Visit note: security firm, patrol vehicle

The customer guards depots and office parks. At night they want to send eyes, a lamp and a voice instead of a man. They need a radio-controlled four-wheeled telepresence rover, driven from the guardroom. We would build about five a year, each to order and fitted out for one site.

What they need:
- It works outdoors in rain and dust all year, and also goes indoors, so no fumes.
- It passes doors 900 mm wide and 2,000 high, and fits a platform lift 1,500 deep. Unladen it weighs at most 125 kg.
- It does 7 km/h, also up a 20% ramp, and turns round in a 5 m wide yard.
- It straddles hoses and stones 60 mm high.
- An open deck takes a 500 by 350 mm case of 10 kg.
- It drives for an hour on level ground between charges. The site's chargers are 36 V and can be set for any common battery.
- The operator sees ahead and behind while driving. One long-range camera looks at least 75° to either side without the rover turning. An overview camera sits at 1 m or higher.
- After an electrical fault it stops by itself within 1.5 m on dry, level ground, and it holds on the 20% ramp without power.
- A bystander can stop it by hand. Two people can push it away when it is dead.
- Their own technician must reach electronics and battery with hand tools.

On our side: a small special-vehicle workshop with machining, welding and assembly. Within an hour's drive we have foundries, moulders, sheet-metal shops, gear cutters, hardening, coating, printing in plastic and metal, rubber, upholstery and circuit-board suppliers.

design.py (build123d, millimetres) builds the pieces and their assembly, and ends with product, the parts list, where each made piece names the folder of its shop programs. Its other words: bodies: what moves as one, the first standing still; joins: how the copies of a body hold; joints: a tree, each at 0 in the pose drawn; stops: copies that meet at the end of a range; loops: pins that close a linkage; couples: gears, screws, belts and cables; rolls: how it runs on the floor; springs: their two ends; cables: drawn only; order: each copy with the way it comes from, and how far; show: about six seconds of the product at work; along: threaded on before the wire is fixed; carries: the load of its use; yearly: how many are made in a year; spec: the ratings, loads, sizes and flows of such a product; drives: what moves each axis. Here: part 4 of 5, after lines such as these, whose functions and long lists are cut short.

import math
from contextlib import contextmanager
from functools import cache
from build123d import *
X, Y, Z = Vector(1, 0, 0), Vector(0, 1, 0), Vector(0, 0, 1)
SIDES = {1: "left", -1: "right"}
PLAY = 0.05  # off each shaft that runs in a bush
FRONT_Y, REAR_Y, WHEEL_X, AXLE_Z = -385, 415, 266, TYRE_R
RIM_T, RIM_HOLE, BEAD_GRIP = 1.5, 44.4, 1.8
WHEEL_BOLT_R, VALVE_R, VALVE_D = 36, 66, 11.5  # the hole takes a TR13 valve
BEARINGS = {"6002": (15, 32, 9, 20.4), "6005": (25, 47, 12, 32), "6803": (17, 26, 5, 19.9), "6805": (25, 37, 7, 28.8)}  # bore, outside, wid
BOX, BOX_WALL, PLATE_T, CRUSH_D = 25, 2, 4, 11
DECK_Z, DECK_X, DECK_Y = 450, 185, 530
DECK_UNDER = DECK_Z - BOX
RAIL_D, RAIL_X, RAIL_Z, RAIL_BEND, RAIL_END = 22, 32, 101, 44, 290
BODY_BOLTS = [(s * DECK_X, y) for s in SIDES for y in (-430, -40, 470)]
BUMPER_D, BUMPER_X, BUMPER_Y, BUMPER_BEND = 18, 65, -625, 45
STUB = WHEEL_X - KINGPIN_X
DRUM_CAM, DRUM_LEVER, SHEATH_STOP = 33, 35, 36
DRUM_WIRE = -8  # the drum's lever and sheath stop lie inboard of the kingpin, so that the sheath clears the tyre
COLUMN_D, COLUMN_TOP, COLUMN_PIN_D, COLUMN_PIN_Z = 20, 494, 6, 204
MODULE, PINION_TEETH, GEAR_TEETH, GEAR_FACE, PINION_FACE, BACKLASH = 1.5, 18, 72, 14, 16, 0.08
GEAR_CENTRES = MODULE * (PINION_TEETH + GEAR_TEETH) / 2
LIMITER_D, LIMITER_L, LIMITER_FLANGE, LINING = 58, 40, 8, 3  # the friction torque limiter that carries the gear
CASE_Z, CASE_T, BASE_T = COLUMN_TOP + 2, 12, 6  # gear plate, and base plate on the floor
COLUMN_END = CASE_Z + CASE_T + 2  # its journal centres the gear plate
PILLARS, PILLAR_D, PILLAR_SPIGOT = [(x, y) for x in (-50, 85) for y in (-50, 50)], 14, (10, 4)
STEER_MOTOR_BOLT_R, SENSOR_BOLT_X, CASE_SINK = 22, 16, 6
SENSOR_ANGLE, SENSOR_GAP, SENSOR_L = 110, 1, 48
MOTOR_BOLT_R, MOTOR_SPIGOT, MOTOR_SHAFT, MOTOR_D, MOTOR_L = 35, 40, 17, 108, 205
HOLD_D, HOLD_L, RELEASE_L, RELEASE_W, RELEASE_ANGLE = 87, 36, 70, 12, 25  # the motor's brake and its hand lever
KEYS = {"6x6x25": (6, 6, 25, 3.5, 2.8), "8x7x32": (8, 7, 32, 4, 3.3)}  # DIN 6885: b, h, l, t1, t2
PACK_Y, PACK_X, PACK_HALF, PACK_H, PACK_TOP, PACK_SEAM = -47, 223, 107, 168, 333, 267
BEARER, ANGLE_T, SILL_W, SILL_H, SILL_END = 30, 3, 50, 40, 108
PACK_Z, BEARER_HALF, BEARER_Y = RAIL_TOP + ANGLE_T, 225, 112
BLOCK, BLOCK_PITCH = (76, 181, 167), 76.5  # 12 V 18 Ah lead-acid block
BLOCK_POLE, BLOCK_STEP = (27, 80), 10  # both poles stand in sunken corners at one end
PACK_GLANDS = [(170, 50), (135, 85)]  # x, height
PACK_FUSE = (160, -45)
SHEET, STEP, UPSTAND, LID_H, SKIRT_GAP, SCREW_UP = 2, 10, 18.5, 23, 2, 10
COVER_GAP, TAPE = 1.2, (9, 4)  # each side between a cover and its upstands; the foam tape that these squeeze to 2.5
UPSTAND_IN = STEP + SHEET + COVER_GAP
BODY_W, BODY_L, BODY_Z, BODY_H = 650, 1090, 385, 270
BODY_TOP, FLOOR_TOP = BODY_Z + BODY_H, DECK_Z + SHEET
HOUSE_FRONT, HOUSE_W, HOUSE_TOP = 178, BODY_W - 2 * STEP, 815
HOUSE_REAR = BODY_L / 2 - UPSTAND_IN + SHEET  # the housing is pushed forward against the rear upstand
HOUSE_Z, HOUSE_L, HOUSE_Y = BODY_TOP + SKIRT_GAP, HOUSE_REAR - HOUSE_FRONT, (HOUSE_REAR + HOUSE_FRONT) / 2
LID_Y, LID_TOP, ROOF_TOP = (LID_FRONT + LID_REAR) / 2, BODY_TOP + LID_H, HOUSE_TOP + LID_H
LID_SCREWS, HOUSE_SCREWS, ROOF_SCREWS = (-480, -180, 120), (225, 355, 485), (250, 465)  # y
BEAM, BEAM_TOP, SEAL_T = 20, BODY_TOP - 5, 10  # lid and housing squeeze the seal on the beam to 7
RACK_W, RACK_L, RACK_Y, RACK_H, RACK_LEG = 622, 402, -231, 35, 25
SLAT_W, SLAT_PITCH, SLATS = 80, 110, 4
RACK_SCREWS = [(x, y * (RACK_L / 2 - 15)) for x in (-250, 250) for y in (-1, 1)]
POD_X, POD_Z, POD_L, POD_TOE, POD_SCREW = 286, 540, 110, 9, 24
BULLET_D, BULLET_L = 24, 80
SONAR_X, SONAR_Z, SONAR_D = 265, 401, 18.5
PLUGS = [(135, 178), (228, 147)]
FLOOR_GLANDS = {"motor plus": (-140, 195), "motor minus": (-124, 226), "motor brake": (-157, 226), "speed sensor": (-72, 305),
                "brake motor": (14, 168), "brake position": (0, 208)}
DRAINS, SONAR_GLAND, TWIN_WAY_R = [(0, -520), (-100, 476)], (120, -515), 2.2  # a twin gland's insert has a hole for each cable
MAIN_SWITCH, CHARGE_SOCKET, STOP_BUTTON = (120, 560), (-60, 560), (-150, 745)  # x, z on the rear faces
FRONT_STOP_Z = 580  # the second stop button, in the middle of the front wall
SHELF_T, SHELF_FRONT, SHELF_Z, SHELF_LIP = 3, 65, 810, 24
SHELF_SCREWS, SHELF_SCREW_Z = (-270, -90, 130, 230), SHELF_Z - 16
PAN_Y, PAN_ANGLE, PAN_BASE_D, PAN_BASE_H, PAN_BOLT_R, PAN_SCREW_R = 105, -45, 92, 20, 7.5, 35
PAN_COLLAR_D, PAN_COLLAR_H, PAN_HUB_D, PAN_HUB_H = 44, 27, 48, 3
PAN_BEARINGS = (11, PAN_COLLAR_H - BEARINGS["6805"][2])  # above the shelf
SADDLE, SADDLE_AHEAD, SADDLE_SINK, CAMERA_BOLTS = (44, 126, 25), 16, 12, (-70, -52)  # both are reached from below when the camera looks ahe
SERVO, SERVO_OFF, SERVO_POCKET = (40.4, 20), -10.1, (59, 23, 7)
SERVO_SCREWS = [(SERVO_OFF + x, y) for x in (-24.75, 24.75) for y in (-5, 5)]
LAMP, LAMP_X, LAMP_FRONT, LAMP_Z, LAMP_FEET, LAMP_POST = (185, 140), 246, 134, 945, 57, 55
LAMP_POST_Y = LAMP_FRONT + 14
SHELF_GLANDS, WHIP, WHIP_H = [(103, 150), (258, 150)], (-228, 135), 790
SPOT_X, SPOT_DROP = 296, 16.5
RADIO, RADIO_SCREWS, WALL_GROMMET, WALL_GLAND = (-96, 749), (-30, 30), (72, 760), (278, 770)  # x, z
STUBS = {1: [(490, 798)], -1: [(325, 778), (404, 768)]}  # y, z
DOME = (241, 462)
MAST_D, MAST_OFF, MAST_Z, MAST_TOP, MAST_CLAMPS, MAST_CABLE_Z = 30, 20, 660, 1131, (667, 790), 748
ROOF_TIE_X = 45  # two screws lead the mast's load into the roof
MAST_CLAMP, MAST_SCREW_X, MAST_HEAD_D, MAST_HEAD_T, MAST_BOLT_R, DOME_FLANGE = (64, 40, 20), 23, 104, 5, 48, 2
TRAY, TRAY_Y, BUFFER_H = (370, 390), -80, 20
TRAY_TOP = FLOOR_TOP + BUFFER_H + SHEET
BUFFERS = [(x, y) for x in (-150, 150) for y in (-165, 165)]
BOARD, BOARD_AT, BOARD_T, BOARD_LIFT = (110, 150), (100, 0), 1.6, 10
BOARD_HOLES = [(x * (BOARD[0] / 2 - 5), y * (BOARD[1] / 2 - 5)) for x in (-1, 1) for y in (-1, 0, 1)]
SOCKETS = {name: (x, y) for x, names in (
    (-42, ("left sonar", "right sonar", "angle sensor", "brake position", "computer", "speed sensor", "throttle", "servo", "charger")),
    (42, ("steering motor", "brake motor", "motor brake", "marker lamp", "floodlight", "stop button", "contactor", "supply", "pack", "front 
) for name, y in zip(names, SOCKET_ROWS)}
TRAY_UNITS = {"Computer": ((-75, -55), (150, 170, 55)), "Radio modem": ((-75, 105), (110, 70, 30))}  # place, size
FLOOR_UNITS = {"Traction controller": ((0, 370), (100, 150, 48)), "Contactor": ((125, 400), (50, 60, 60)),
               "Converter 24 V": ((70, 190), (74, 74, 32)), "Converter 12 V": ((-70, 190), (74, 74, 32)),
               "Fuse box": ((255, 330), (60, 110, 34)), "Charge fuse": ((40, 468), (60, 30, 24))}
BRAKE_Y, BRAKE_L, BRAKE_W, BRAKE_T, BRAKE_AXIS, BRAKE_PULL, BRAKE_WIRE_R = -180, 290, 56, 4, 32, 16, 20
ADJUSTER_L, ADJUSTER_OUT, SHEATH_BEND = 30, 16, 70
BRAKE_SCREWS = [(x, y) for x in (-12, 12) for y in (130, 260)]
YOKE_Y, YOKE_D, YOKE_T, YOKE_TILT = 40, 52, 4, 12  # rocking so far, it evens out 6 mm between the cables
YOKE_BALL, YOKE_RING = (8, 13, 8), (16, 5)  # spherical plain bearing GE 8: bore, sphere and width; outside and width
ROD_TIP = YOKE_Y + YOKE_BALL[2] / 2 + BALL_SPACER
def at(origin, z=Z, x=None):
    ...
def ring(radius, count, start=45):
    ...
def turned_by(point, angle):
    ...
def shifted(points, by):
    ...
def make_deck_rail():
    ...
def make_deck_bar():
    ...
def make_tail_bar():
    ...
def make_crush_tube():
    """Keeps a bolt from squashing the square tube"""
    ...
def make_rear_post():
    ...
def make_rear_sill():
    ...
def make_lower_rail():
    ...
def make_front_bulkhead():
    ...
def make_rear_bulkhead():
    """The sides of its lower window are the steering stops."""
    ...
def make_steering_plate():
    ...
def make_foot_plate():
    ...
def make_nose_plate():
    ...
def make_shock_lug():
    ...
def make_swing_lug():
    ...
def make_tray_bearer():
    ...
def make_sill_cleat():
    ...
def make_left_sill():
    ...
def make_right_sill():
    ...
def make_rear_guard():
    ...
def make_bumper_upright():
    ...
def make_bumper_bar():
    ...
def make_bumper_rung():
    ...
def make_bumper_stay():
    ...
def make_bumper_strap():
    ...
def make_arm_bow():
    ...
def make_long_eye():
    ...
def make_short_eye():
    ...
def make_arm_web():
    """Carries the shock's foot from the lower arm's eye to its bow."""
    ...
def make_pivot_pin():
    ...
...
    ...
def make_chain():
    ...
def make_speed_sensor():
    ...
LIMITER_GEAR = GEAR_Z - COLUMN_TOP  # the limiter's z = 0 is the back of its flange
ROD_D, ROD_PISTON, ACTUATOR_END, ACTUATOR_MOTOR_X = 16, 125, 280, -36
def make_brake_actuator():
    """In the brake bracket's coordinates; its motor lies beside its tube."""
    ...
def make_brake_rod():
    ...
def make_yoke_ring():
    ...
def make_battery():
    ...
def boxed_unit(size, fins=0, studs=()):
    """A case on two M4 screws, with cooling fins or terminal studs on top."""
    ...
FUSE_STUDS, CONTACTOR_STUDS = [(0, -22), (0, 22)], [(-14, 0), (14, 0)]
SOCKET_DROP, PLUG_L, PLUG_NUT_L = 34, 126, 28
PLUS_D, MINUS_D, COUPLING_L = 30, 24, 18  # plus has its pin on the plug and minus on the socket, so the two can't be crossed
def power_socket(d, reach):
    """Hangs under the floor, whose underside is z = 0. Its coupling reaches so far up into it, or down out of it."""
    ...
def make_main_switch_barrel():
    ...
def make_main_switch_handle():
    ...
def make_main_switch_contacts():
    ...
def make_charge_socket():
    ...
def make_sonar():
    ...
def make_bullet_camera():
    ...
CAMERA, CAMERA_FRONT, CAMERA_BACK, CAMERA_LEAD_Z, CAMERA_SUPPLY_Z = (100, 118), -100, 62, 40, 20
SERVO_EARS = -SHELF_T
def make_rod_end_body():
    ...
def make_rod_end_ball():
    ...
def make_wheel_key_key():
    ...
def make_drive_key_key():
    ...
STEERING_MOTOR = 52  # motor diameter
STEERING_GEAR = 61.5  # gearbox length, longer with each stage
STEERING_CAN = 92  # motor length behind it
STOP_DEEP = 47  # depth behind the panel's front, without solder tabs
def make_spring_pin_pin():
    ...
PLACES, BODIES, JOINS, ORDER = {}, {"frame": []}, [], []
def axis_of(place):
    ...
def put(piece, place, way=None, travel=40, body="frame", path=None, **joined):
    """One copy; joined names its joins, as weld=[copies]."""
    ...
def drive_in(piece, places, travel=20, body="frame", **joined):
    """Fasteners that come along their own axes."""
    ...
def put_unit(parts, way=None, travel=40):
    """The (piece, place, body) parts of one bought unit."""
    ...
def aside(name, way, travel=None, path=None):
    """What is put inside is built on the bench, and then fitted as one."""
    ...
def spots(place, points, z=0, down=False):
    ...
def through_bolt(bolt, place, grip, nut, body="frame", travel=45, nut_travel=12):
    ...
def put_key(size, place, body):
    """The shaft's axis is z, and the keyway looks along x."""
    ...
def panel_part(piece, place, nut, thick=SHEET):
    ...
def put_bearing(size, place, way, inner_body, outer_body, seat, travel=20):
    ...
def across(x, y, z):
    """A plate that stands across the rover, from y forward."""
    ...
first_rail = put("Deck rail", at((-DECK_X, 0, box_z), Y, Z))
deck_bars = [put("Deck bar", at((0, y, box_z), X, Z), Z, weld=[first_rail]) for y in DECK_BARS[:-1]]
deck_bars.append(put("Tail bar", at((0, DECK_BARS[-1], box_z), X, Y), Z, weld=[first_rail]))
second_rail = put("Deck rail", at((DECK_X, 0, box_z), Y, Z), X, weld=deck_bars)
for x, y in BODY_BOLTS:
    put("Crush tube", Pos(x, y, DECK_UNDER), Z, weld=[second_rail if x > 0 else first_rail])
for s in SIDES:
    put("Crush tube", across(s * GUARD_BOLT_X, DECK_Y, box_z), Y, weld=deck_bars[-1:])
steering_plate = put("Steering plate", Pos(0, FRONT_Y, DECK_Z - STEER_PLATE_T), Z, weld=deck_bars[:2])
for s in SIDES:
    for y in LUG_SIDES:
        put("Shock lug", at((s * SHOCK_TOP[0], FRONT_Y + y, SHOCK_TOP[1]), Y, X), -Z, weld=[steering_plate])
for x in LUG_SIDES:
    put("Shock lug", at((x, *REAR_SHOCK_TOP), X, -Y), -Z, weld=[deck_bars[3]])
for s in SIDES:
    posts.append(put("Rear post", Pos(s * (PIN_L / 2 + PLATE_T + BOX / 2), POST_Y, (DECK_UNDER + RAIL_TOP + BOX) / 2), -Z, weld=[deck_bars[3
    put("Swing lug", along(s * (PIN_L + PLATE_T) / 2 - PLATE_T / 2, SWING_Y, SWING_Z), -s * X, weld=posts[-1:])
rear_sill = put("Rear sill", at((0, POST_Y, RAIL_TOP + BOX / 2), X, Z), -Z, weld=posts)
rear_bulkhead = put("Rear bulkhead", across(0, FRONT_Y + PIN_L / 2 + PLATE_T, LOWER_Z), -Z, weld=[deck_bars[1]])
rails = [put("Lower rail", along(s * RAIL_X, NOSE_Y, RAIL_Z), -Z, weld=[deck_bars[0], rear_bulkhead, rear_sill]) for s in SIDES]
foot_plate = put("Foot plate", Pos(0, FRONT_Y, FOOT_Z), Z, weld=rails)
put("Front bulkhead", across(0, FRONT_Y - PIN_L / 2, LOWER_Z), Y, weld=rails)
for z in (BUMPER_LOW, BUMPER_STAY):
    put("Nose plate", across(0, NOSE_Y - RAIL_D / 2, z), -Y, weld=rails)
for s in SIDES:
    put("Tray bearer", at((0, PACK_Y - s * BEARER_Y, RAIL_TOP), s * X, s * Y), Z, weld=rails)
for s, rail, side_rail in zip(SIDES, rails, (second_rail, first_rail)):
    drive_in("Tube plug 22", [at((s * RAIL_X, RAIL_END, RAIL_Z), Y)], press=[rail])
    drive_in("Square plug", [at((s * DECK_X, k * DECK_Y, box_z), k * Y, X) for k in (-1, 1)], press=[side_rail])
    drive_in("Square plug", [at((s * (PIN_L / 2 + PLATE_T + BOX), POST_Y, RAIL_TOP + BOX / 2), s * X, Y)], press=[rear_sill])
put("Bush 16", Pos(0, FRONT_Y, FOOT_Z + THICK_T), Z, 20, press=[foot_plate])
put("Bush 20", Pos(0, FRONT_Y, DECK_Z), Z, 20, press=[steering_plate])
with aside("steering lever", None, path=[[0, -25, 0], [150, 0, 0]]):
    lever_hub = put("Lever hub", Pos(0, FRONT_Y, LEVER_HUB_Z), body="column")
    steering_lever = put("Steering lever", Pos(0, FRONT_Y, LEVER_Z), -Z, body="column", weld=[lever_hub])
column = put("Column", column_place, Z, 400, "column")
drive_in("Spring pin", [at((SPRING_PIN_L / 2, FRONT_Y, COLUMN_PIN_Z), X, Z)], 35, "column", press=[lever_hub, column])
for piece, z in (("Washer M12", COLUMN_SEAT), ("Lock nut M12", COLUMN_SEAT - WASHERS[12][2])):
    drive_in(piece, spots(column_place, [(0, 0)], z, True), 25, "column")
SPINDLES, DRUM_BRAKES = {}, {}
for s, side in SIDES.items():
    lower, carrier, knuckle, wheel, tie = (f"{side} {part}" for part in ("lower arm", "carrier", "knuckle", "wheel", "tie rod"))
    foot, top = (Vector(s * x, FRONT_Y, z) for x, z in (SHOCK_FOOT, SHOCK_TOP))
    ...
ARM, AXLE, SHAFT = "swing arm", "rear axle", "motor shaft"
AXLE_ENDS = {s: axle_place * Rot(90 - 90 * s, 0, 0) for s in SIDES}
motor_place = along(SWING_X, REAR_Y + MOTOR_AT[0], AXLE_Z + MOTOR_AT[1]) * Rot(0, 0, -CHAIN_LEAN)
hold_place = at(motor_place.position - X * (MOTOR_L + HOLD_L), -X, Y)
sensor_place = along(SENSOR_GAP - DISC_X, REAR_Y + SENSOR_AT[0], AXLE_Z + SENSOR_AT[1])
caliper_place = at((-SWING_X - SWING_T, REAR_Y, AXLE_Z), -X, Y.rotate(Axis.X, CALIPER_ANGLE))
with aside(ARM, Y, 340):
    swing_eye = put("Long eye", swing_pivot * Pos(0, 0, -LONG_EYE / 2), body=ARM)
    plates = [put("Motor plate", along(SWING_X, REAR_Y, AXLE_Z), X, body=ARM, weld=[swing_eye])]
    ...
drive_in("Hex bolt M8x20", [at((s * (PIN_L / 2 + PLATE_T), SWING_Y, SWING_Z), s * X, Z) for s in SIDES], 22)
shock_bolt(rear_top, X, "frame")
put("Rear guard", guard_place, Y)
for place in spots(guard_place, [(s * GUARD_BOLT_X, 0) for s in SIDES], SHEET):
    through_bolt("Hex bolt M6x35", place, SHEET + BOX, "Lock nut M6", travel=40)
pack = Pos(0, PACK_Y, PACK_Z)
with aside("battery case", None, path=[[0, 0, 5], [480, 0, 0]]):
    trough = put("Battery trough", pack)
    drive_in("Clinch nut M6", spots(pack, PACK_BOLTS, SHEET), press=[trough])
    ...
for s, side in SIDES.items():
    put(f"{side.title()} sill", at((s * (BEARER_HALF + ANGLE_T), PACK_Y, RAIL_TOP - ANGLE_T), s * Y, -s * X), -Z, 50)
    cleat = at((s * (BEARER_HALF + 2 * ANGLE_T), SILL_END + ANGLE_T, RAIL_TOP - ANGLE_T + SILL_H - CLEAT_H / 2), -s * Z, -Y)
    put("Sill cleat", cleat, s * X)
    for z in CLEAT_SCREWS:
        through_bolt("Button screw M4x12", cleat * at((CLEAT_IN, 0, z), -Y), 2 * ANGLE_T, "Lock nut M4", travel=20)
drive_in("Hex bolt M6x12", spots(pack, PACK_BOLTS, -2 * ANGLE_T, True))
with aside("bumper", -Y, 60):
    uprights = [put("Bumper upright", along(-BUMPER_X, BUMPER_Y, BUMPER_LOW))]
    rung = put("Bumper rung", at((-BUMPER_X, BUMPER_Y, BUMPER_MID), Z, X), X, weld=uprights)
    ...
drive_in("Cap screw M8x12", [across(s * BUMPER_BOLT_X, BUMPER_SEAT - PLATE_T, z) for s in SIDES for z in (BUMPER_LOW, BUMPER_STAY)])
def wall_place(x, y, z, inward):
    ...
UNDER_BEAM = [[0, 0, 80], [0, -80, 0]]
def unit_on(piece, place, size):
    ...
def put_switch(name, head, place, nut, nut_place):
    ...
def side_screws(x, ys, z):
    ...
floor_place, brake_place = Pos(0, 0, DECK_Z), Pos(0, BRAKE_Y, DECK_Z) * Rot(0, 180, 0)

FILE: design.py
with aside("body", Z, 120):
    floor = put("Floor", floor_place)
    walls = []
    for s, side in SIDES.items():
        with aside(f"{side} wall", s * X, 40):
            walls.append(put(f"{side.title()} wall", wall_place(s * BODY_W / 2, 0, BODY_Z, -s * X), weld=[floor]))
            drive_in("Rivet nut M4", [at((s * (BODY_W / 2 - UPSTAND_IN), y, BODY_TOP + SCREW_UP), s * X) for y in LID_SCREWS + HOUSE_SCREWS], crimp=walls[-1:])
    deck_beam = put("Deck beam", at((0, HOUSE_FRONT, BEAM_TOP - BEAM / 2), X, Z), Y, 400, weld=walls)
    ends = {k: put(piece, wall_place(0, k * BODY_L / 2, BODY_Z, -k * Y), k * Y, weld=[floor, *walls]) for k, piece in ((-1, "Front wall"), (1, "Rear wall"))}
    put("Deck seal", Pos(0, HOUSE_FRONT, BEAM_TOP), Z, glue=[deck_beam])
    for k in ends:
        for s in SIDES:
            pod_place = at((s * POD_X, k * BODY_L / 2, POD_Z), k * Y, s * X)
            put("Grommet 12", pod_place, k * Y, 10, snap=[ends[k]])
            with aside(f"{SIDES[s]} {'front' if k < 0 else 'rear'} pod", k * Y, 30):
                pod = put("Camera pod", pod_place)
                camera_place = pod_place * at(POD_WAY * (POD_L - 4), POD_WAY)
                put("Bullet camera", camera_place, -axis_of(camera_place), 120, glue=[pod])
            drive_in("Tapping screw", spots(pod_place, [(0, -POD_SCREW), (0, POD_SCREW)], -SHEET, True), 40)
    drive_in("Sonar", [across(s * SONAR_X, -BODY_L / 2, SONAR_Z) for s in SIDES], 25, snap=[ends[-1]])
    put_switch("Main switch", "handle", at((MAIN_SWITCH[0], BODY_L / 2, MAIN_SWITCH[1]), Y, -X), "Panel nut M22", at((0, 0, -SHEET), -Z))
    put_switch("Stop button", "head", across(0, -BODY_L / 2, FRONT_STOP_Z), "Stop button nut", Location())
    panel_part("Charge socket", at((CHARGE_SOCKET[0], BODY_L / 2, CHARGE_SOCKET[1]), Y, X), "Panel nut M20")
    drive_in("Drain valve", spots(floor_place, DRAINS, SHEET), 15, snap=[floor])
    panel_part("Twin gland M16", *spots(floor_place, [SONAR_GLAND], 0, True), "Panel nut M16")
    for place in spots(floor_place, FLOOR_GLANDS.values(), SHEET):
        put("Gland M16", place, path=UNDER_BEAM)
        drive_in("Panel nut M16", spots(place, [(0, 0)], -SHEET, True), 22)
    for piece, place in zip(("Power socket", "Minus socket"), spots(floor_place, PLUGS)):
        put(piece, place, -Z)
        put("Panel nut M32", place * Pos(0, 0, SHEET), path=UNDER_BEAM)
    for piece, (spot, size) in FLOOR_UNITS.items():
        unit_on(piece, floor_place * Pos(*spot), size)
    put("Brake bracket", brake_place, -Z, 70)
    for k, (x, z) in enumerate(BRAKE_WIRES[::-1], 1):
        stop_place = brake_place * across(x, 0, BRAKE_AXIS + z)
        with aside(f"cable adjuster {k}", -Y, 20):
            put("Cable adjuster", stop_place * Pos(0, 0, ADJUSTER_OUT))
            put("Thin nut M8", stop_place, Y, 22)
        put("Thin nut M8", stop_place * at((0, 0, -BRAKE_T), -Z), Y, 14)
    with aside("brake actuator", -Z, 70):
        brake_actuator = put_unit([("Brake actuator", brake_place, "frame"), ("Brake rod", brake_place, "brake rod")])
        yoke_place = brake_place * across(0, YOKE_Y, BRAKE_AXIS)
        put("Ball spacer", yoke_place * Pos(0, 0, YOKE_Y - ROD_TIP), -Y, 10, "brake rod")
        with aside("brake yoke", -Y, 20):
            yoke = put("Brake yoke", yoke_place, body="brake yoke")
            yoke_ring, _ = put_unit([("Yoke bearing ring", yoke_place, "brake yoke"), ("Yoke bearing ball", yoke_place, "brake rod")], -Y, 12)
            JOINS.append([yoke_ring, yoke, "press"])
        drive_in("Cap screw M8x20", [yoke_place * Pos(0, 0, YOKE_BALL[2] / 2)], 25, "brake rod")
    drive_in("Button screw M5x12", spots(floor_place, shifted(BRAKE_SCREWS, (0, BRAKE_Y)), SHEET))
    for place in spots(floor_place, shifted(BUFFERS, (0, TRAY_Y))):
        put("Rubber buffer", place * Pos(0, 0, SHEET), Z)
        drive_in("Button screw M6x8", [place * Rot(180, 0, 0)])
for place in spots(floor_place, BODY_BOLTS, SHEET):
    through_bolt("Hex bolt M6x35", place, SHEET + BOX, "Lock nut M6", travel=40, nut_travel=48)
for piece, place in zip(("Power plug", "Minus plug"), spots(floor_place, PLUGS, -SOCKET_DROP)):
    put_unit([(piece, place, "frame"), ("Plug nut", place * Pos(0, 0, -PLUG_L), "frame")], -Z, 25)

# Steering gear. The limiter is set on the bench; the gear motor's screws are tightened with the pinion on its shaft
base_place, limiter_place, case_place = (Pos(0, FRONT_Y, z) for z in (FLOOR_TOP, COLUMN_TOP, CASE_Z))
half_tooth = Rot(0, 0, 180 / PINION_TEETH)
with aside("base plate", Z, 70):
    base_plate = put("Base plate", base_place)
    put_bearing("6803", base_place * Pos(GEAR_CENTRES, 0, BASE_T - BEARINGS["6803"][2]), Z, "pinion", "frame", base_plate)
put_key("6x6x25", Pos(COLUMN_D / 2 - KEYS["6x6x25"][3], FRONT_Y, GEAR_KEY_Z), "column")
with aside("torque limiter", Z, 65):
    put("Limiter hub", limiter_place, body="column")
    steering_gear = put("Steering gear", limiter_place * Pos(0, 0, LIMITER_GEAR), -Z, 35, "column")
    put("Limiter nut", limiter_place, -Z, 20, "column")
drive_in("Set screw M5x10", [limiter_place * at((0, -(COLUMN_D - PLAY) / 2 - 10, -LIMITER_FLANGE / 2), -Y)], 25, "column")
put("Magnet", Pos(0, FRONT_Y, COLUMN_END - 1.5), Z, 10, "column", glue=[column])
drive_in("Gear pillar", spots(base_place, PILLARS, BASE_T), 50)
with aside("steering drive", Z, 50):
    gear_plate = put("Gear plate", case_place)
    put("Bush 12", case_place * Pos(0, 0, CASE_T), Z, 15, press=[gear_plate])
    put_bearing("6803", case_place * Pos(GEAR_CENTRES, 0), -Z, "pinion", "frame", gear_plate)
    put("Angle sensor", case_place * Pos(0, 0, CASE_T), Z)
    drive_in("Cap screw M3x12", spots(case_place, SENSOR_BOLTS, CASE_SINK, True))
    steer_place = case_place * Pos(GEAR_CENTRES, 0, CASE_T) * Rot(180, 0, 0)
    steering_motor = put_unit([("Steering motor", steer_place, "frame"), ("Steering gearbox", steer_place, "frame"),
                               ("Steering shaft", steer_place * half_tooth.inverse(), "pinion")], Z)[1:]
    steering_pinion = put("Steering pinion", base_place * Pos(GEAR_CENTRES, 0, BASE_T) * half_tooth, -Z, 35, "pinion")
    drive_in("Cap screw M5x14", spots(case_place, STEER_MOTOR_BOLTS, CASE_SINK, True))
drive_in("Cap screw M6x65", spots(case_place, PILLARS, CASE_T), 70)

# Equipment tray
tray_place = Pos(0, TRAY_Y, TRAY_TOP - SHEET)
board_place = tray_place * Pos(*BOARD_AT, BOARD_LIFT)
with aside("equipment tray", Z, 220):
    tray = put("Equipment tray", tray_place)
    for place in spots(tray_place, shifted(BOARD_HOLES, BOARD_AT)):
        put("Standoff", place, -Z, 15, press=[tray])
    for piece, (spot, size) in TRAY_UNITS.items():
        unit_on(piece, tray_place * Pos(*spot), size)
    put("Vehicle board", board_place, Z)
    drive_in("Cap screw M3x6", spots(board_place, BOARD_HOLES, BOARD_T))
drive_in("Button screw M6x8", spots(tray_place, BUFFERS, SHEET))

# Rear housing and what stands on it; it too is welded and coated first
pan_place = Pos(0, PAN_Y, SHELF_Z)
head_place = pan_place * Pos(0, 0, PAN_COLLAR_H) * Rot(0, 0, PAN_ANGLE)
zoom_place = head_place * Pos(0, 0, PAN_HUB_H + SADDLE[2])
lamp_place, mast_place = across(LAMP_X, LAMP_FRONT, LAMP_Z), Pos(0, HOUSE_REAR + MAST_OFF, 0)
with aside("rear housing", Z, 60):
    house_front = put("Housing front", wall_place(0, HOUSE_FRONT, HOUSE_Z, Y))
    sides = []
    for s, side in SIDES.items():
        with aside(f"housing's {side} wall", s * X, 40):
            sides.append(put(f"Housing {side}", wall_place(s * HOUSE_W / 2, HOUSE_Y, HOUSE_Z, -s * X), weld=[house_front]))
            drive_in("Rivet nut M4", [at((s * (HOUSE_W / 2 - UPSTAND_IN), y, HOUSE_TOP + SCREW_UP), s * X) for y in ROOF_SCREWS], crimp=sides[-1:])
    house_rear = put("Housing rear", wall_place(0, HOUSE_REAR, HOUSE_Z, -Y), Y, weld=sides)
    drive_in("Rivet nut M4", [at((s * ROOF_TIE_X, HOUSE_REAR - UPSTAND_IN, HOUSE_TOP + SCREW_UP), Y) for s in SIDES], crimp=[house_rear])
    put("Grommet 30", across(WALL_GROMMET[0], HOUSE_FRONT, WALL_GROMMET[1]), -Y, 10, snap=[house_front])
    panel_part("Gland M16", across(WALL_GLAND[0], HOUSE_FRONT, WALL_GLAND[1]), "Panel nut M16")
    radio_place = at((RADIO[0], HOUSE_FRONT, RADIO[1]), -Y, -X)
    put("Handheld radio", radio_place, -Y)
    drive_in("Button screw M4x8", spots(radio_place, [(x, 0) for x in RADIO_SCREWS], -SHEET, True))
    panel_part("Straight aerial", at((HOUSE_W / 2, *STUBS[1][0]), X), "Aerial nut")
    for (y, z), lean in zip(STUBS[-1], (12, -32)):
        panel_part("Bent aerial", at((-HOUSE_W / 2, y, z), -X, -Y) * Rot(0, 0, -lean), "Aerial nut")
    put_switch("Stop button", "head", at((STOP_BUTTON[0], HOUSE_REAR, STOP_BUTTON[1]), Y, -X), "Stop button nut", Location())
    for z in MAST_CLAMPS:
        put("Mast clamp", mast_place * Pos(0, 0, z - MAST_CLAMP[2] / 2), Y)
    drive_in("Button screw M5x12", [across(s * MAST_SCREW_X, HOUSE_REAR - SHEET, MAST_CLAMPS[1]) for s in SIDES])
    with aside("mast", Z, 130):
        mast = put("Mast", mast_place * Pos(0, 0, MAST_Z))
        put("Tube plug 30", mast_place * at((0, 0, MAST_Z), -Z), -Z, 15, press=[mast])
        put("Mast head", mast_place * Pos(0, 0, MAST_TOP), Z, 25, glue=[mast])
        dome_place = mast_place * Pos(0, 0, MAST_TOP + MAST_HEAD_T)
        put_unit([("Dome camera", dome_place, "frame"), ("Dome glass", dome_place, "frame")], Z)
        drive_in("Button screw M3x8", spots(dome_place, DOME_SCREWS, DOME_FLANGE))
    drive_in("Set screw M6x10", [mast_place * at((MAST_D / 2 + 10, 0, z), X) for z in MAST_CLAMPS], 20)
    put("Sleeved grommet", across(0, HOUSE_REAR - SHEET, MAST_CABLE_Z), -Y, 15, snap=[house_rear])
    with aside("shelf", -Y, 200):
        shelf = put("Shelf", pan_place * Rot(0, 180, 0))
        drive_in("Clinch nut M5", [across(x, HOUSE_FRONT - SHELF_T, SHELF_SCREW_Z) for x in SHELF_SCREWS], press=[shelf])
        servo = put_unit([("Servo", pan_place, "frame"), ("Servo output", pan_place * Rot(0, 0, PAN_ANGLE + 90), "camera")], -Z, 25)
        for place in spots(pan_place, SERVO_SCREWS, SERVO_EARS - 2.5, True):
            through_bolt("Cap screw M3x12", place, 2.5 + SHELF_T, "Lock nut M3", travel=30)
        with aside("pan head", Z, 30):
            pan_base = put("Pan base", pan_place)
            pan_ring = put_bearing("6805", pan_place * Pos(0, 0, PAN_BEARINGS[1]), Z, "camera", "frame", pan_base)
            pan_hub = put("Pan hub", head_place * Rot(0, 0, 90), Z, 25, "camera", press=[pan_ring])
            put_bearing("6805", pan_place * Pos(0, 0, PAN_BEARINGS[0]), -Z, "camera", "frame", pan_base)
            put("Wave washer", pan_place * Pos(0, 0, CIRCLIP_Z + CIRCLIP_T), -Z, 15, "camera")
            put("Circlip", pan_place * Pos(0, 0, CIRCLIP_Z), -Z, 15, "camera", snap=[pan_hub])
            put("Camera saddle", head_place * Pos(0, 0, PAN_HUB_H), Z, body="camera")
            drive_in("Cap screw M4x20", spots(zoom_place, [(0, s * PAN_BOLT_R) for s in SIDES], -SADDLE_SINK), 35, "camera")
            put_unit([("Zoom camera", zoom_place, "camera"), ("Sun shield", zoom_place, "camera"),
                      ("Camera window", zoom_place * across(0, CAMERA_FRONT + 6, CAMERA[1] / 2), "camera")], Z)
            drive_in("Button screw M6x35", spots(zoom_place, [(0, y) for y in CAMERA_BOLTS], -SADDLE[2], True), 40, "camera")
        drive_in("Button screw M4x10", spots(pan_place, ring(PAN_SCREW_R, 3, 90), -SHELF_T, True))
        for piece, (x, y) in zip(("Twin gland M16", "Gland M16"), SHELF_GLANDS):
            panel_part(piece, Pos(x, y, SHELF_Z), "Panel nut M16", SHELF_T)
        panel_part("Whip aerial", Pos(*WHIP, SHELF_Z), "Panel nut M16", SHELF_T)
        panel_part("Marker lamp", across(SPOT_X, SHELF_FRONT, SHELF_Z - SPOT_DROP), "Thin nut M8", SHELF_T)
        lamp_feet = [(LAMP_X + s * LAMP_FEET, LAMP_POST_Y) for s in SIDES]
        drive_in("Lamp post", spots(Location(), lamp_feet, SHELF_Z))
        put_unit([(piece, lamp_place, "frame") for piece in ("Floodlight", "Floodlight LEDs", "Floodlight seal", "Floodlight glass")], Z)
        drive_in("Cap screw M6x70", spots(Location(), lamp_feet, SHELF_Z - SHELF_T, True), 75)
    drive_in("Cap screw M5x8", [at((x, HOUSE_FRONT + SHEET, SHELF_SCREW_Z), Y) for x in SHELF_SCREWS], 15)
drive_in("Button screw M4x12", side_screws(HOUSE_W / 2, HOUSE_SCREWS, BODY_TOP + SCREW_UP))
drive_in("Button screw M5x14", [across(s * MAST_SCREW_X, HOUSE_REAR - 2 * SHEET, MAST_CLAMPS[0]) for s in SIDES], 45)
with aside("roof", None, path=[[0, 0, 22], [700, 0, 0]]):
    roof = put("Roof", Pos(0, HOUSE_Y, ROOF_TOP) * Rot(0, 180, 0))
    put("Roof seal", Pos(0, HOUSE_Y, ROOF_TOP - SHEET - TAPE[1]), -Z, 25, glue=[roof])
    panel_part("GPS dome", Pos(*DOME, ROOF_TOP), "Panel nut M16")
drive_in("Button screw M4x12", side_screws(HOUSE_W / 2 - STEP, ROOF_SCREWS, HOUSE_TOP + SCREW_UP))
drive_in("Button screw M4x12", [at((s * ROOF_TIE_X, HOUSE_REAR - STEP, HOUSE_TOP + SCREW_UP), Y) for s in SIDES])

# Deck lid with its rack
rack_place = Pos(0, RACK_Y, LID_TOP)
with aside("deck lid", None, path=[[0, 0, 22], [0, -760, 0]]):
    deck_lid = put("Deck lid", Pos(0, LID_Y, LID_TOP) * Rot(0, 180, 0))
    drive_in("Clinch nut M5", spots(rack_place, RACK_SCREWS, -SHEET, True), press=[deck_lid])
    put("Lid seal", Pos(0, LID_Y, LID_TOP - SHEET - TAPE[1]), -Z, 25, glue=[deck_lid])
    with aside("rack", Z, 40):
        rack_ends = [put("Rack end", rack_place * at((0, -RACK_L / 2, 0), X, Y))]
        rack_sides = [put("Rack side", rack_place * at((s * RACK_W / 2, 0, 0), s * Y, -s * X), Z, weld=rack_ends) for s in SIDES]
        rack_ends.append(put("Rack end", rack_place * at((0, RACK_L / 2, 0), -X, -Y), Z, weld=rack_sides))
        for k in range(SLATS):
            put("Rack slat", rack_place * at(((k - (SLATS - 1) / 2) * SLAT_PITCH, 0, 1.5 * ANGLE_T), Y, X), Z, weld=rack_ends)
    drive_in("Cap screw M5x8", spots(rack_place, RACK_SCREWS, ANGLE_T))
drive_in("Button screw M4x12", side_screws(HOUSE_W / 2, LID_SCREWS, BODY_TOP + SCREW_UP))

# Wheels; the rim's halves are welded all round in the groove between them, so that they hold the tyre's pressure off the hub too
TYRES = {}
for s, side in SIDES.items():
    for name, place, body in ((f"{side} front", SPINDLES[s] * Pos(0, 0, STUB), f"{side} wheel"), (f"{side} rear", AXLE_ENDS[s] * Pos(0, 0, WHEEL_X), AXLE)):
        with aside(f"{name} wheel", s * X, 130):
            inner = put("Rim half", place * Rot(180, 0, 0), body=body)
            rim = put("Rim half", place, s * X, 70, body, weld=[inner])
            TYRES[name] = put("Tyre", at(place.position, X, Y), s * X, 140, body, press=[inner, rim])
            drive_in("Valve", [place * at(VALVE_AT, VALVE_WAY)], 8, body, press=[rim])
        drive_in("Button screw M8x12", spots(place, ring(WHEEL_BOLT_R, 4), RIM_T), 20, body)


# ---------------------------------------------------------------- cables
def rounded(corners, radius):
    """Points and directions along a run, with a bend at each corner."""
    points = [Vector(p) for p in corners]
    legs = [b - a for a, b in zip(points, points[1:])]
    ways = [leg.normalized() for leg in legs]
    wants = [0] + [radius * math.tan(math.radians(a.get_angle(b)) / 2) for a, b in zip(ways, ways[1:])] + [0]
    fits = [min(1, leg.length / (a + b + 1e-9)) for leg, a, b in zip(legs, wants, wants[1:])]
    run = [(points[0], ways[0])]
    for k in range(1, len(legs)):
        reach = wants[k] * min(fits[k - 1], fits[k])
        run += [(points[k] - ways[k - 1] * reach, ways[k - 1]), (points[k] + ways[k] * reach, ways[k])]
    run.append((points[-1], ways[-1]))
    return run[:1] + [station for before, station in zip(run, run[1:]) if (station[0] - before[0]).length > 1]


CABLES = []


def lead(d, colour, *route, bend=None):
    """A body's name starts the part of the route that this body carries; between two bodies the cable hangs free. Bends are 5 d unless given."""
    parts = [] if isinstance(route[0], str) else [("frame", [])]
    for item in route:
        parts.append((item, [])) if isinstance(item, str) else parts[-1][1].append(item)
    through = [[body, [round(v, 2) for v in point], [round(v, 3) for v in way]] for body, corners in parts for point, way in rounded(corners, bend or 5 * d)]
    CABLES.append({"d": d, "finish": f"{colour} rubber", "through": through})


def on(place, *points):
    return [(place * Pos(p)).position for p in points]


def from_board(socket, z):
    """Out of a plug on the vehicle board, and up to z."""
    plug = (board_place * Pos(*SOCKETS[socket], BOARD_T + PLUG_HEIGHT)).position
    return plug, (plug.X, plug.Y, z)


def through_wall(name, *ys):
    """Through its own hole in the housing's front grommet."""
    (x, z), = shifted([WALL_LEADS[name][1]], WALL_GROMMET)
    return [(x, y, z) for y in ys]


def into_loop(gland, z):
    """From that height down through its gland; below it the lead hangs in a loop, with slack for the swing arm's whole travel."""
    return (*FLOOR_GLANDS[gland], z), (*FLOOR_GLANDS[gland], DECK_UNDER), ARM


def into_computer(s, lane, y):
    """Along the floor, and over the tray's rim into the computer's side."""
    return (lane, y, LOOM), (s * 207, y, LOOM), (s * 207, y, PORT_Z), (COMPUTER_X[s], y, PORT_Z)


PLUG_HEIGHT, LOOM, PORT_Z, COMPUTER_X = 7, FLOOR_TOP + 3, 505, {1: 0, -1: -150}
POLE_X, POLE_Y, POLE_Z = BLOCK_POLE[0], PACK_Y + BLOCK_POLE[1], PACK_Z + SHEET + BLOCK[2] - BLOCK_STEP + 4.5
(MINUS_X, MINUS_Z), (PLUS_X, PLUS_Z) = ((x, PACK_Z + z) for x, z in PACK_GLANDS)
PLUG_END, STUD_Z = DECK_Z - SOCKET_DROP - PLUG_L - PLUG_NUT_L + 12, DECK_Z + 26
FUSE_IN, FUSE_OUT = on(pack * Pos(*PACK_FUSE, SHEET + FUSE_SIZE[2] + 10), *FUSE_STUDS)

# 36 V traction circuit
for s in SIDES:
    lead(7, "black", (s * (POLE_X + 6), POLE_Y, POLE_Z), (s * (BLOCK_PITCH - POLE_X - 6), POLE_Y, POLE_Z))
lead(7, "red", (BLOCK_PITCH + POLE_X + 6, POLE_Y, POLE_Z), (145, POLE_Y, POLE_Z), (FUSE_IN.X, FUSE_IN.Y, POLE_Z), FUSE_IN)
lead(9, "grey", FUSE_OUT, (FUSE_OUT.X, FUSE_OUT.Y, PLUS_Z), (PLUS_X, 0, PLUS_Z), (*PLUGS[0], PLUS_Z), (*PLUGS[0], PLUG_END - 12 + PLUG_NUT_L))
lead(9, "grey", (-BLOCK_PITCH - POLE_X, POLE_Y, POLE_Z + 3.5), (-BLOCK_PITCH - POLE_X, POLE_Y, 324), (178, -60, 324), (MINUS_X, -20, MINUS_Z), (MINUS_X, 100, MINUS_Z), (*PLUGS[1], MINUS_Z),
     (*PLUGS[1], PLUG_END - 12 + PLUG_NUT_L))
lead(8, "red", (*PLUGS[0], STUD_Z), (*PLUGS[0], 566), (132, 495, 566))
lead(8, "red", (108, 495, 562), (111, 400, 562), (111, 400, 522))
lead(8, "red", (139, 394, 517), (139, 325, 517), (85, 325, 480), (50, 325, 480))
lead(8, "black", (*PLUGS[1], STUD_Z), (*PLUGS[1], 524), (205, 250, 505), (30, 250, 480), (30, 295, 480))
for colour, pole, y, z, v in (("red", "plus", 322, 537, 10), ("black", "minus", 350, 553, 22)):
    lead(7, colour, (-38, y, 500), (-38, y, z), *into_loop(f"motor {pole}", z), *on(motor_place, *((-MOTOR_D / 2 - 8, -out, v - MOTOR_L) for out in (26, 16))))

# Fuse box, charging and converters
lead(4, "red", (125, 513, 544), (125, 513, 470), (265, 513, 470), (265, 385, 470))
lead(4, "black", (234, 147, 470), (264, 147, 470), (264, 275, 470))
CHARGE_PINS = [(x, BODY_L / 2 - 22, z) for x, z in shifted(ring(5, 3, 90), CHARGE_SOCKET)]  # inhibit, plus, minus
lead(4, "red", CHARGE_PINS[1], (CHARGE_PINS[1][0], 468, CHARGE_PINS[1][2]), (-30, 468, 466), (10, 468, 466))
lead(4, "red", (70, 468, 466), (132, 468, 466), (132, 468, 552), (132, 495, 552))
lead(4, "black", CHARGE_PINS[2], (CHARGE_PINS[2][0], 490, CHARGE_PINS[2][2]), (0, 490, 520), (245, 490, 520), (245, 430, 475), (245, 385, 475))
lead(6, "black", (240, 295, 486), (240, 295, 535), (98, 210, 535), (98, 210, 484))
lead(6, "black", (240, 315, 486), (240, 315, 552), (-42, 210, 552), (-42, 210, 484))
lead(6, "black", *from_board("supply", 522), (98, 100, 522), (98, 165, 522), (98, 165, 484))
lead(6, "black", (-88, 165, 484), (-88, 165, 520), (-88, -50, 520))
lead(4, "black", (-70, 165, 484), (-70, 165, 526), (-70, 40, 526), (-70, 40, 504))

# From the vehicle board
for colour, s in (("red", 1), ("black", -1)):
    plug, _ = from_board("steering motor", 0)
    x, tab = plug.X + 2 * s, steer_place * Pos(s * STEERING_MOTOR / 3, 0, -STEERING_GEAR - STEERING_CAN - 4)
    lead(3, colour, (x, plug.Y, plug.Z), (x, plug.Y, 530), (x, FRONT_Y + 50, 530), (tab.position.X, FRONT_Y + 35, 610), tab.position + Y * 35, tab.position + Y * 2.4)
for d, colour, name, z, x, low in ((5, "black", "brake motor", 567, -20, 38), (4, "grey", "brake position", 548, -6, 46)):
    socket_, behind = on(brake_place, (x, ACTUATOR_END, low), (x, ACTUATOR_END + 30, low))
    lead(d, colour, *from_board(name, z), (*FLOOR_GLANDS[name], z), (*FLOOR_GLANDS[name], socket_.Z), behind, socket_)
lead(4, "black", *from_board("contactor", 533), (168, 100, 533), (168, 220, 470), (140, 300, 470), (140, 370, 470))
lead(5, "black", *from_board("motor brake", 580), (110, 120, 580), *into_loop("motor brake", 580),
     *on(hold_place, *((*turned_by((HOLD_D / 2 + out, 0), 120), -HOLD_L / 2) for out in (10, 0))))
lead(6, "yellow", *from_board("stop button", 544), (180, 100, 544), (197, 260, LOOM), (197, 490, LOOM), (-145, 490, LOOM), (-145, 450, 760), (-145, HOUSE_REAR - STOP_DEEP, 760))
lead(3, "red", *from_board("pack", 512), (205, 20, 512), (252, 110, 512), (252, 295, 512), (252, 295, 486))
lead(3, "grey", *from_board("charger", 505), (40, 40, 505), (20, 150, 560), (CHARGE_PINS[0][0], 460, CHARGE_PINS[0][2]), CHARGE_PINS[0])
lead(4, "grey", *from_board("throttle", 525), (58, 200, 525), (0, 250, 492), (0, 295, 492))
lead(4, "grey", *from_board("computer", 515), (COMPUTER_X[1], -68, 515))
lead(3, "grey", *from_board("angle sensor", 536), (30, -106, 536), (30, -220, 536), (0, -310, CASE_Z + CASE_T + 8), (0, FRONT_Y + 20, CASE_Z + CASE_T + 8))
lead(4, "grey", *from_board("speed sensor", 535), (58, 160, 535), (-30, 270, 520), *into_loop("speed sensor", 520),
     (-52, 362, 278), (4, 386, 278), *on(sensor_place, (0, 0, SENSOR_L + 22), (0, 0, SENSOR_L)))
for (s, side), z in zip(SIDES.items(), (515, 525)):
    x, y = SONAR_GLAND[0] + TWIN_WAY_R * s, SONAR_GLAND[1]
    lead(3, "black", *from_board(f"{side} sonar", z), (58, -200, z), (x, -320, 480), (x, y, 480), (x, y, SONAR_Z + 8), (s * 225, -500, SONAR_Z + 8 * (s < 0)),
         (s * SONAR_X, -500, SONAR_Z), (s * SONAR_X, 20 - BODY_L / 2, SONAR_Z))
lead(5, "black", *from_board("floodlight", 525), (207, -68, 525), (207, -68, LOOM), (276, -68, LOOM), (276, 228, LOOM), (276, 228, 700), *through_wall("floodlight", 228, 145),
     (170, 135, 735), (SHELF_GLANDS[1][0], 150, 745), (*SHELF_GLANDS[1], 858), (SHELF_GLANDS[1][0], 235, 858), (SHELF_GLANDS[1][0], 235, LAMP_Z - 17))
lead(4, "black", *from_board("marker lamp", 525), (207, -92, 525), (207, -92, LOOM), (290, -92, LOOM), (290, 235, LOOM), (WALL_GLAND[0], 235, WALL_GLAND[1]), (WALL_GLAND[0], 135, WALL_GLAND[1]),
     (SPOT_X, 105, SHELF_Z - SPOT_DROP), (SPOT_X, SHELF_FRONT + 12, SHELF_Z - SPOT_DROP))
lead(3, "black", *from_board("servo", 515), (72, 215, 515), *through_wall("servo", 215, 135), (45, PAN_Y, 783), (SERVO_OFF + SERVO[0] / 2, PAN_Y, 783))


# Cameras, aerials and radios
def from_pod(s, k):
    return *on(at((s * POD_X, k * BODY_L / 2, POD_Z), k * Y, s * X), POD_WAY * (POD_L - 4 - BULLET_L), (0, 0, 6), (0, 0, -35)),


lead(4, "black", *from_pod(1, -1), (POD_X, -440, LOOM), (POD_X, -300, LOOM), (-20, -300, LOOM), (-20, -300, PORT_Z), (-20, -220, PORT_Z))
lead(4, "black", *from_pod(-1, -1), (-POD_X, -440, LOOM), (-POD_X, -320, LOOM), (-130, -320, LOOM), (-130, -320, PORT_Z), (-130, -220, PORT_Z))
lead(4, "black", *from_pod(1, 1), (306, 440, LOOM), *into_computer(1, 306, -195))
lead(4, "black", *from_pod(-1, 1), (-214, 440, LOOM), (-214, -110, LOOM), (-214, -110, PORT_Z), (COMPUTER_X[-1], -110, PORT_Z))
lead(4, "black", (*DOME, ROOF_TOP - 14), (*DOME, 700), (298, 420, LOOM), *into_computer(1, 298, -175))
lead(4, "black", (0, HOUSE_REAR + MAST_OFF + 2, MAST_TOP + MAST_HEAD_T), (0, HOUSE_REAR + MAST_OFF + 7, MAST_CABLE_Z), (0, 505, MAST_CABLE_Z), (-10, 510, LOOM), (-205, 510, LOOM),
     (-205, -90, LOOM), (-205, -90, PORT_Z), (COMPUTER_X[-1], -90, PORT_Z))
VIDEO_X, SUPPLY_X = (SHELF_GLANDS[0][0] + s * TWIN_WAY_R for s in SIDES)

lead(3, "black", (-30, -50, 520), (-30, 40, 520), (-30, 90, 600), (70, 203, 620), *through_wall("zoom camera", 203, 95), (145, 95, 757), (145, 150, 757), (VIDEO_X, 150, 757),
     (VIDEO_X, 150, 850), "camera", *on(zoom_place, (42, 106, 0), (42, 106, 24), (68, 48, 24), (68, 48, -26), (12, 104, -26), (0, 112, CAMERA_LEAD_Z), (0, CAMERA_BACK + 8, CAMERA_LEAD_Z)))
lead(3, "black", (-20, -50, 520), (-20, 100, 520), (79, 240, 580), *through_wall("camera supply", 245, 112), (SUPPLY_X, 112, 768), (SUPPLY_X, 150, 768), (SUPPLY_X, 150, 845),
     "camera", *on(zoom_place, (39, 103, -10), (39, 103, 10), (46, 68, 2), (40, 60, -36), (0, 98, -36), (0, 98, CAMERA_SUPPLY_Z), (0, CAMERA_BACK + 8, CAMERA_SUPPLY_Z)))
lead(4, "black", (WHIP[0] + 8, WHIP[1], 798.5), (30, WHIP[1], 798.5), *through_wall("whip", 135, 205), (40, 205, 600), (-55, 110, 497), (-55, 60, 497))
lead(4, "black", (RADIO[0] + 65, 162, RADIO[1]), (5, 162, RADIO[1]), (35, 135, 754), *through_wall("radio", 135, 222), (20, 225, 610), (-42, 175, 540), (-42, 175, 484))
for (y, z), lane, port in zip(STUBS[-1], (-160, -170), (45, 25)):
    lead(3, "black", (14 - HOUSE_W / 2, y, z), (-275, y, z), (-275, y, 600), (lane, 130, 497), (lane, port, 497), (-130, port, 497))
lead(3, "black", (HOUSE_W / 2 - 14, *STUBS[1][0]), (-260, *STUBS[1][0]), (-260, 470, 600), (-160, 300, 560), (-180, 130, 510), (-180, 5, 497), (-130, 5, 497))
lead(5, "blue", (-110, 20, 504), (-110, 20, 530), (-110, -20, 524), (-110, -50, 522))


# Brake cables, in lined sheaths; the 2 mm wires are drawn as thick as their sheaths where they run bare
def at_yoke(k, *ys):
    x, z = BRAKE_WIRES[k]
    return on(brake_place, *((x, y, BRAKE_AXIS + z) for y in ys))


def to_lever(place, tip, stop, z, lever):
    return *on(place, (tip, 0.9 * stop, z)), lever, *on(place, (tip, 0.25 * stop, z), (tip, 0.15 * stop, z))


for k, (s, side) in enumerate(SIDES.items(), 1):  # forward past the shocks, and down inside the tyres
    tip, stop = DRUM_CAM + DRUM_LEVER, -s * SHEATH_STOP
    lead(5, "black", "brake yoke", *at_yoke(k, YOKE_Y, YOKE_Y - YOKE_T), "brake rod", *at_yoke(k, YOKE_Y - 16, YOKE_Y - 18),
         "frame", *at_yoke(k, ADJUSTER_L - ADJUSTER_OUT, -45), (s * 60, -278, 422),
         f"{side} knuckle", *on(SPINDLES[s], (tip, 1.5 * stop, DRUM_WIRE)), *to_lever(SPINDLES[s], tip, stop, DRUM_WIRE, f"{side} brake lever"), bend=SHEATH_BEND)
# The rear one is fitted the other way round, so that it leaves straight toward the caliper: its adjuster holds the nipple, and the yoke pushes the sheath
tip = CALIPER_CAM + CALIPER_LEVER
lead(5, "black", *at_yoke(0, -ADJUSTER_OUT - 8, ADJUSTER_L - ADJUSTER_OUT), "brake rod", *at_yoke(0, YOKE_Y - 18, YOKE_Y - 16), "brake yoke", *at_yoke(0, YOKE_Y - YOKE_T, YOKE_Y + 6),
     "frame", (-56, 50, 400), (-106, 215, 396),
     ARM, *on(caliper_place, (tip, 1.3 * SHEATH_STOP, CALIPER_WIRE)), *to_lever(caliper_place, tip, SHEATH_STOP, CALIPER_WIRE, "caliper lever"), bend=SHEATH_BEND)

# To the front stop button, round the steering gear
lead(6, "yellow", *from_board("front stop", 521), (165, -190, 521), (165, -300, FRONT_STOP_Z + 15), (165, -455, FRONT_STOP_Z + 15), (5, -455, FRONT_STOP_Z + 15),
     (5, STOP_DEEP - BODY_L / 2, FRONT_STOP_Z + 15))


def copies(piece, shape):
    return [place * shape for place in PLACES[piece]]


if __name__ == "__main__":
    assembly = Compound(children=[
        *copies("Deck rail", make_deck_rail()),  # Deck rail
        *copies("Deck bar", make_deck_bar()),  # Deck bar
        *copies("Tail bar", make_tail_bar()),  # Tail bar
        *copies("Crush tube", make_crush_tube()),  # Crush tube
        *copies("Steering plate", make_steering_plate()),  # Steering plate
        *copies("Shock lug", make_shock_lug()),  # Shock lug
        *copies("Rear post", make_rear_post()),  # Rear post
        *copies("Swing lug", make_swing_lug()),  # Swing lug
        *copies("Rear sill", make_rear_sill()),  # Rear sill
        *copies("Rear bulkhead", make_rear_bulkhead()),  # Rear bulkhead
        *copies("Lower rail", make_lower_rail()),  # Lower rail
        *copies("Foot plate", make_foot_plate()),  # Foot plate
        *copies("Front bulkhead", make_front_bulkhead()),  # Front bulkhead
        *copies("Nose plate", make_nose_plate()),  # Nose plate
        *copies("Tray bearer", make_tray_bearer()),  # Tray bearer
        *copies("Tube plug 22", tube_plug(RAIL_D)),  # Tube plug 22
        *copies("Square plug", tube_plug(BOX, square=True)),  # Square plug
        *copies("Bush 16", flanged_bush(16)),  # Bush 16
        *copies("Bush 20", flanged_bush(20)),  # Bush 20
        *copies("Lever hub", make_lever_hub()),  # Lever hub
        *copies("Steering lever", make_steering_lever()),  # Steering lever
        *copies("Column", make_column()),  # Column
        *copies("Spring pin", make_spring_pin_pin()),  # Spring pin
        *copies("Washer M12", washer(12)),  # Washer M12
        *copies("Lock nut M12", lock_nut(12)),  # Lock nut M12
        *copies("Long eye", make_long_eye()),  # Long eye
        *copies("Arm bow", make_arm_bow()),  # Arm bow
        *copies("Short eye", make_short_eye()),  # Short eye
        *copies("Bush 12", flanged_bush(12)),  # Bush 12
        *copies("Pivot pin", make_pivot_pin()),  # Pivot pin
        *copies("Pivot sleeve", make_pivot_sleeve()),  # Pivot sleeve
        *copies("Hex bolt M8x20", hex_bolt(8, 20)),  # Hex bolt M8x20
        *copies("Front shock body", make_shock_body()),  # Front shock body
        *copies("Front shock rod", make_shock_rod()),  # Front shock rod
        *copies("Front spring", coil(5.5, 42, 9)),  # Front spring
        *copies("Shock sleeve", make_shock_sleeve()),  # Shock sleeve
        *copies("Hex bolt M8x40", hex_bolt(8, 40)),  # Hex bolt M8x40
        *copies("Lock nut M8", lock_nut(8)),  # Lock nut M8
        *copies("Arm web", make_arm_web()),  # Arm web
        *copies("Carrier barrel", make_carrier_barrel()),  # Carrier barrel
        *copies("Carrier cheek", make_carrier_cheek()),  # Carrier cheek
        *copies("Kingpin", make_kingpin()),  # Kingpin
        *copies("Spindle", make_spindle()),  # Spindle
        *copies("Brake anchor", make_brake_anchor()),  # Brake anchor
        *copies("Steering arm", make_steering_arm()),  # Steering arm
        *copies("Hex bolt M8x50", hex_bolt(8, 50)),  # Hex bolt M8x50
        *copies("Ball spacer", make_ball_spacer()),  # Ball spacer
        *copies("Tie rod", make_tie_rod()),  # Tie rod
        *copies("Thin nut M8", thin_nut(8, 13, 4)),  # Thin nut M8
        *copies("Rod end", make_rod_end_body()),  # Rod end
        *copies("Rod end ball", make_rod_end_ball()),  # Rod end ball
        *copies("Cap screw M8x30", cap_screw(8, 30)),  # Cap screw M8x30
        *copies("Cap screw M8x35", cap_screw(8, 35)),  # Cap screw M8x35
        *copies("Left drum brake", drum_brake(1)),  # Left drum brake
        *copies("Drum lever", brake_lever(DRUM_LEVER, 20.2)),  # Drum lever
        *copies("Front hub", make_front_hub()),  # Front hub
        *copies("Bearing 6002 inner", inner_ring("6002")),  # Bearing 6002 inner
        *copies("Bearing 6002 outer", outer_ring("6002")),  # Bearing 6002 outer
        *copies("Hub spacer", make_hub_spacer()),  # Hub spacer
        *copies("Right drum brake", drum_brake(-1)),  # Right drum brake
        *copies("Motor plate", make_motor_plate()),  # Motor plate
        *copies("Swing bar", make_swing_bar()),  # Swing bar
        *copies("Motor bridge", make_motor_bridge()),  # Motor bridge
        *copies("Brake plate", make_brake_plate()),  # Brake plate
        *copies("Skid", make_skid()),  # Skid
        *copies("Skid prong", make_skid_prong()),  # Skid prong
        *copies("Rear shock body", make_shock_body()),  # Rear shock body
        *copies("Rear shock rod", make_shock_rod()),  # Rear shock rod
        *copies("Rear spring", coil(6.5, 45, 8)),  # Rear spring
        *copies("Axle housing", make_axle_housing()),  # Axle housing
        *copies("Bearing 6005 inner", inner_ring("6005")),  # Bearing 6005 inner
        *copies("Bearing 6005 outer", outer_ring("6005")),  # Bearing 6005 outer
        *copies("Bearing spacer", make_bearing_spacer()),  # Bearing spacer
        *copies("Washer M6", washer(6)),  # Washer M6
        *copies("Drive motor", make_drive_motor()),  # Drive motor
        *copies("Drive shaft", make_drive_shaft()),  # Drive shaft
        *copies("Motor brake", make_motor_brake()),  # Motor brake
        *copies("Release lever", make_release_lever()),  # Release lever
        *copies("Motor sprocket", make_motor_sprocket()),  # Motor sprocket
        *copies("Set screw M6x6", set_screw(6, 6)),  # Set screw M6x6
        *copies("Speed sensor", make_speed_sensor()),  # Speed sensor
        *copies("Thin nut M12x1", thin_nut(12, 18, 6)),  # Thin nut M12x1
        *copies("Rear axle", make_rear_axle()),  # Rear axle
        *copies("Key 8x7x32", make_drive_key_key()),  # Key 8x7x32
        *copies("Drive hub", make_drive_hub()),  # Drive hub
        *copies("Axle sprocket", make_axle_sprocket()),  # Axle sprocket
        *copies("Cap screw M6x14", cap_screw(6, 14)),  # Cap screw M6x14
        *copies("Brake disc", make_brake_disc()),  # Brake disc
        *copies("Cap screw M6x10", cap_screw(6, 10)),  # Cap screw M6x10
        *copies("Chain", make_chain()),  # Chain
        *copies("Axle sleeve", make_axle_sleeve()),  # Axle sleeve
        *copies("Key 6x6x25", make_wheel_key_key()),  # Key 6x6x25
        *copies("Rear hub", make_rear_hub()),  # Rear hub
        *copies("Washer M14", washer(14)),  # Washer M14
        *copies("Lock nut M14", lock_nut(14)),  # Lock nut M14
        *copies("Caliper", make_caliper()),  # Caliper
        *copies("Caliper lever", brake_lever(CALIPER_LEVER, 12.2)),  # Caliper lever
        *copies("Cap screw M6x20", cap_screw(6, 20)),  # Cap screw M6x20
        *copies("Lock nut M6", lock_nut(6)),  # Lock nut M6
        *copies("Rear guard", make_rear_guard()),  # Rear guard
        *copies("Hex bolt M6x35", hex_bolt(6, 35)),  # Hex bolt M6x35
        *copies("Battery trough", make_battery_trough()),  # Battery trough
        *copies("Clinch nut M6", clinch_nut(6)),  # Clinch nut M6
        *copies("Clinch nut M5", clinch_nut(5)),  # Clinch nut M5
        *copies("Battery end", make_battery_end()),  # Battery end
        *copies("Tapping screw", make_tapping_screw()),  # Tapping screw
        *copies("Fuse holder", boxed_unit(FUSE_SIZE, studs=FUSE_STUDS)),  # Fuse holder
        *copies("Button screw M4x8", button_screw(4, 8)),  # Button screw M4x8
        *copies("Gland M20", cable_gland(20, 25, 27, 12)),  # Gland M20
        *copies("Panel nut M20", thin_nut(20, 25, 5)),  # Panel nut M20
        *copies("Battery pad", make_battery_pad()),  # Battery pad
        *copies("Battery", make_battery()),  # Battery
        *copies("Battery strap", make_battery_strap()),  # Battery strap
        *copies("Strap pad", make_strap_pad()),  # Strap pad
        *copies("Cap screw M5x8", cap_screw(5, 8)),  # Cap screw M5x8
        *copies("Battery lid", make_battery_lid()),  # Battery lid
        *copies("Left sill", make_left_sill()),  # Left sill
        *copies("Sill cleat", make_sill_cleat()),  # Sill cleat
        *copies("Button screw M4x12", button_screw(4, 12)),  # Button screw M4x12
        *copies("Lock nut M4", lock_nut(4)),  # Lock nut M4
        *copies("Right sill", make_right_sill()),  # Right sill
        *copies("Hex bolt M6x12", hex_bolt(6, 12)),  # Hex bolt M6x12
        *copies("Bumper upright", make_bumper_upright()),  # Bumper upright
        *copies("Bumper rung", make_bumper_rung()),  # Bumper rung
        *copies("Bumper bar", make_bumper_bar()),  # Bumper bar
        *copies("Bumper stay", make_bumper_stay()),  # Bumper stay
        *copies("Bumper strap", make_bumper_strap()),  # Bumper strap
        *copies("Tube plug 18", tube_plug(BUMPER_D)),  # Tube plug 18
        *copies("Cap screw M8x12", cap_screw(8, 12)),  # Cap screw M8x12
        *copies("Floor", make_floor()),  # Floor
        *copies("Left wall", make_left_wall()),  # Left wall
        *copies("Rivet nut M4", make_rivet_nut()),  # Rivet nut M4
        *copies("Right wall", make_right_wall()),  # Right wall
        *copies("Deck beam", make_deck_beam()),  # Deck beam
        *copies("Front wall", make_front_wall()),  # Front wall
        *copies("Rear wall", make_rear_wall()),  # Rear wall
        *copies("Deck seal", make_deck_seal()),  # Deck seal
        *copies("Grommet 12", grommet(12, 4, 16, 1.6)),  # Grommet 12
        *copies("Camera pod", make_camera_pod()),  # Camera pod
        *copies("Bullet camera", make_bullet_camera()),  # Bullet camera
        *copies("Sonar", make_sonar()),  # Sonar
        *copies("Main switch barrel", make_main_switch_barrel()),  # Main switch barrel
        *copies("Main switch handle", make_main_switch_handle()),  # Main switch handle
        *copies("Panel nut M22", thin_nut(22, 27, 6)),  # Panel nut M22
        *copies("Main switch contacts", make_main_switch_contacts()),  # Main switch contacts
        *copies("Charge socket", make_charge_socket()),  # Charge socket
        *copies("Grommet 30", make_sealing_grommet()),  # Grommet 30
        *copies("Sleeved grommet", make_sleeved_grommet()),  # Sleeved grommet
        *copies("Drain valve", make_drain_valve()),  # Drain valve
        *copies("Twin gland M16", cable_gland(16, 19, 25, 3, ring(TWIN_WAY_R, 2, 0))),  # Twin gland M16
        *copies("Gland M16", cable_gland(16, 19, 25, 9)),  # Gland M16
        *copies("Panel nut M16", thin_nut(16, 20, 5)),  # Panel nut M16
        *copies("Power socket", power_socket(PLUS_D, COUPLING_L + 4)),  # Power socket
        *copies("Minus socket", power_socket(MINUS_D, -COUPLING_L)),  # Minus socket
        *copies("Panel nut M32", thin_nut(32, 39, 7)),  # Panel nut M32
        *copies("Traction controller", boxed_unit(FLOOR_UNITS["Traction controller"][1], fins=9)),  # Traction controller
        *copies("Contactor", boxed_unit(FLOOR_UNITS["Contactor"][1], studs=CONTACTOR_STUDS)),  # Contactor
        *copies("Converter 24 V", boxed_unit(FLOOR_UNITS["Converter 24 V"][1], fins=7)),  # Converter 24 V
        *copies("Converter 12 V", boxed_unit(FLOOR_UNITS["Converter 12 V"][1], fins=7)),  # Converter 12 V
        *copies("Fuse box", boxed_unit(FLOOR_UNITS["Fuse box"][1])),  # Fuse box
        *copies("Charge fuse", boxed_unit(FLOOR_UNITS["Charge fuse"][1])),  # Charge fuse
        *copies("Brake bracket", make_brake_bracket()),  # Brake bracket
        *copies("Cable adjuster", make_cable_adjuster()),  # Cable adjuster
        *copies("Brake actuator", make_brake_actuator()),  # Brake actuator
        *copies("Brake rod", make_brake_rod()),  # Brake rod
        *copies("Brake yoke", make_brake_yoke()),  # Brake yoke
        *copies("Yoke bearing ring", make_yoke_ring()),  # Yoke bearing ring
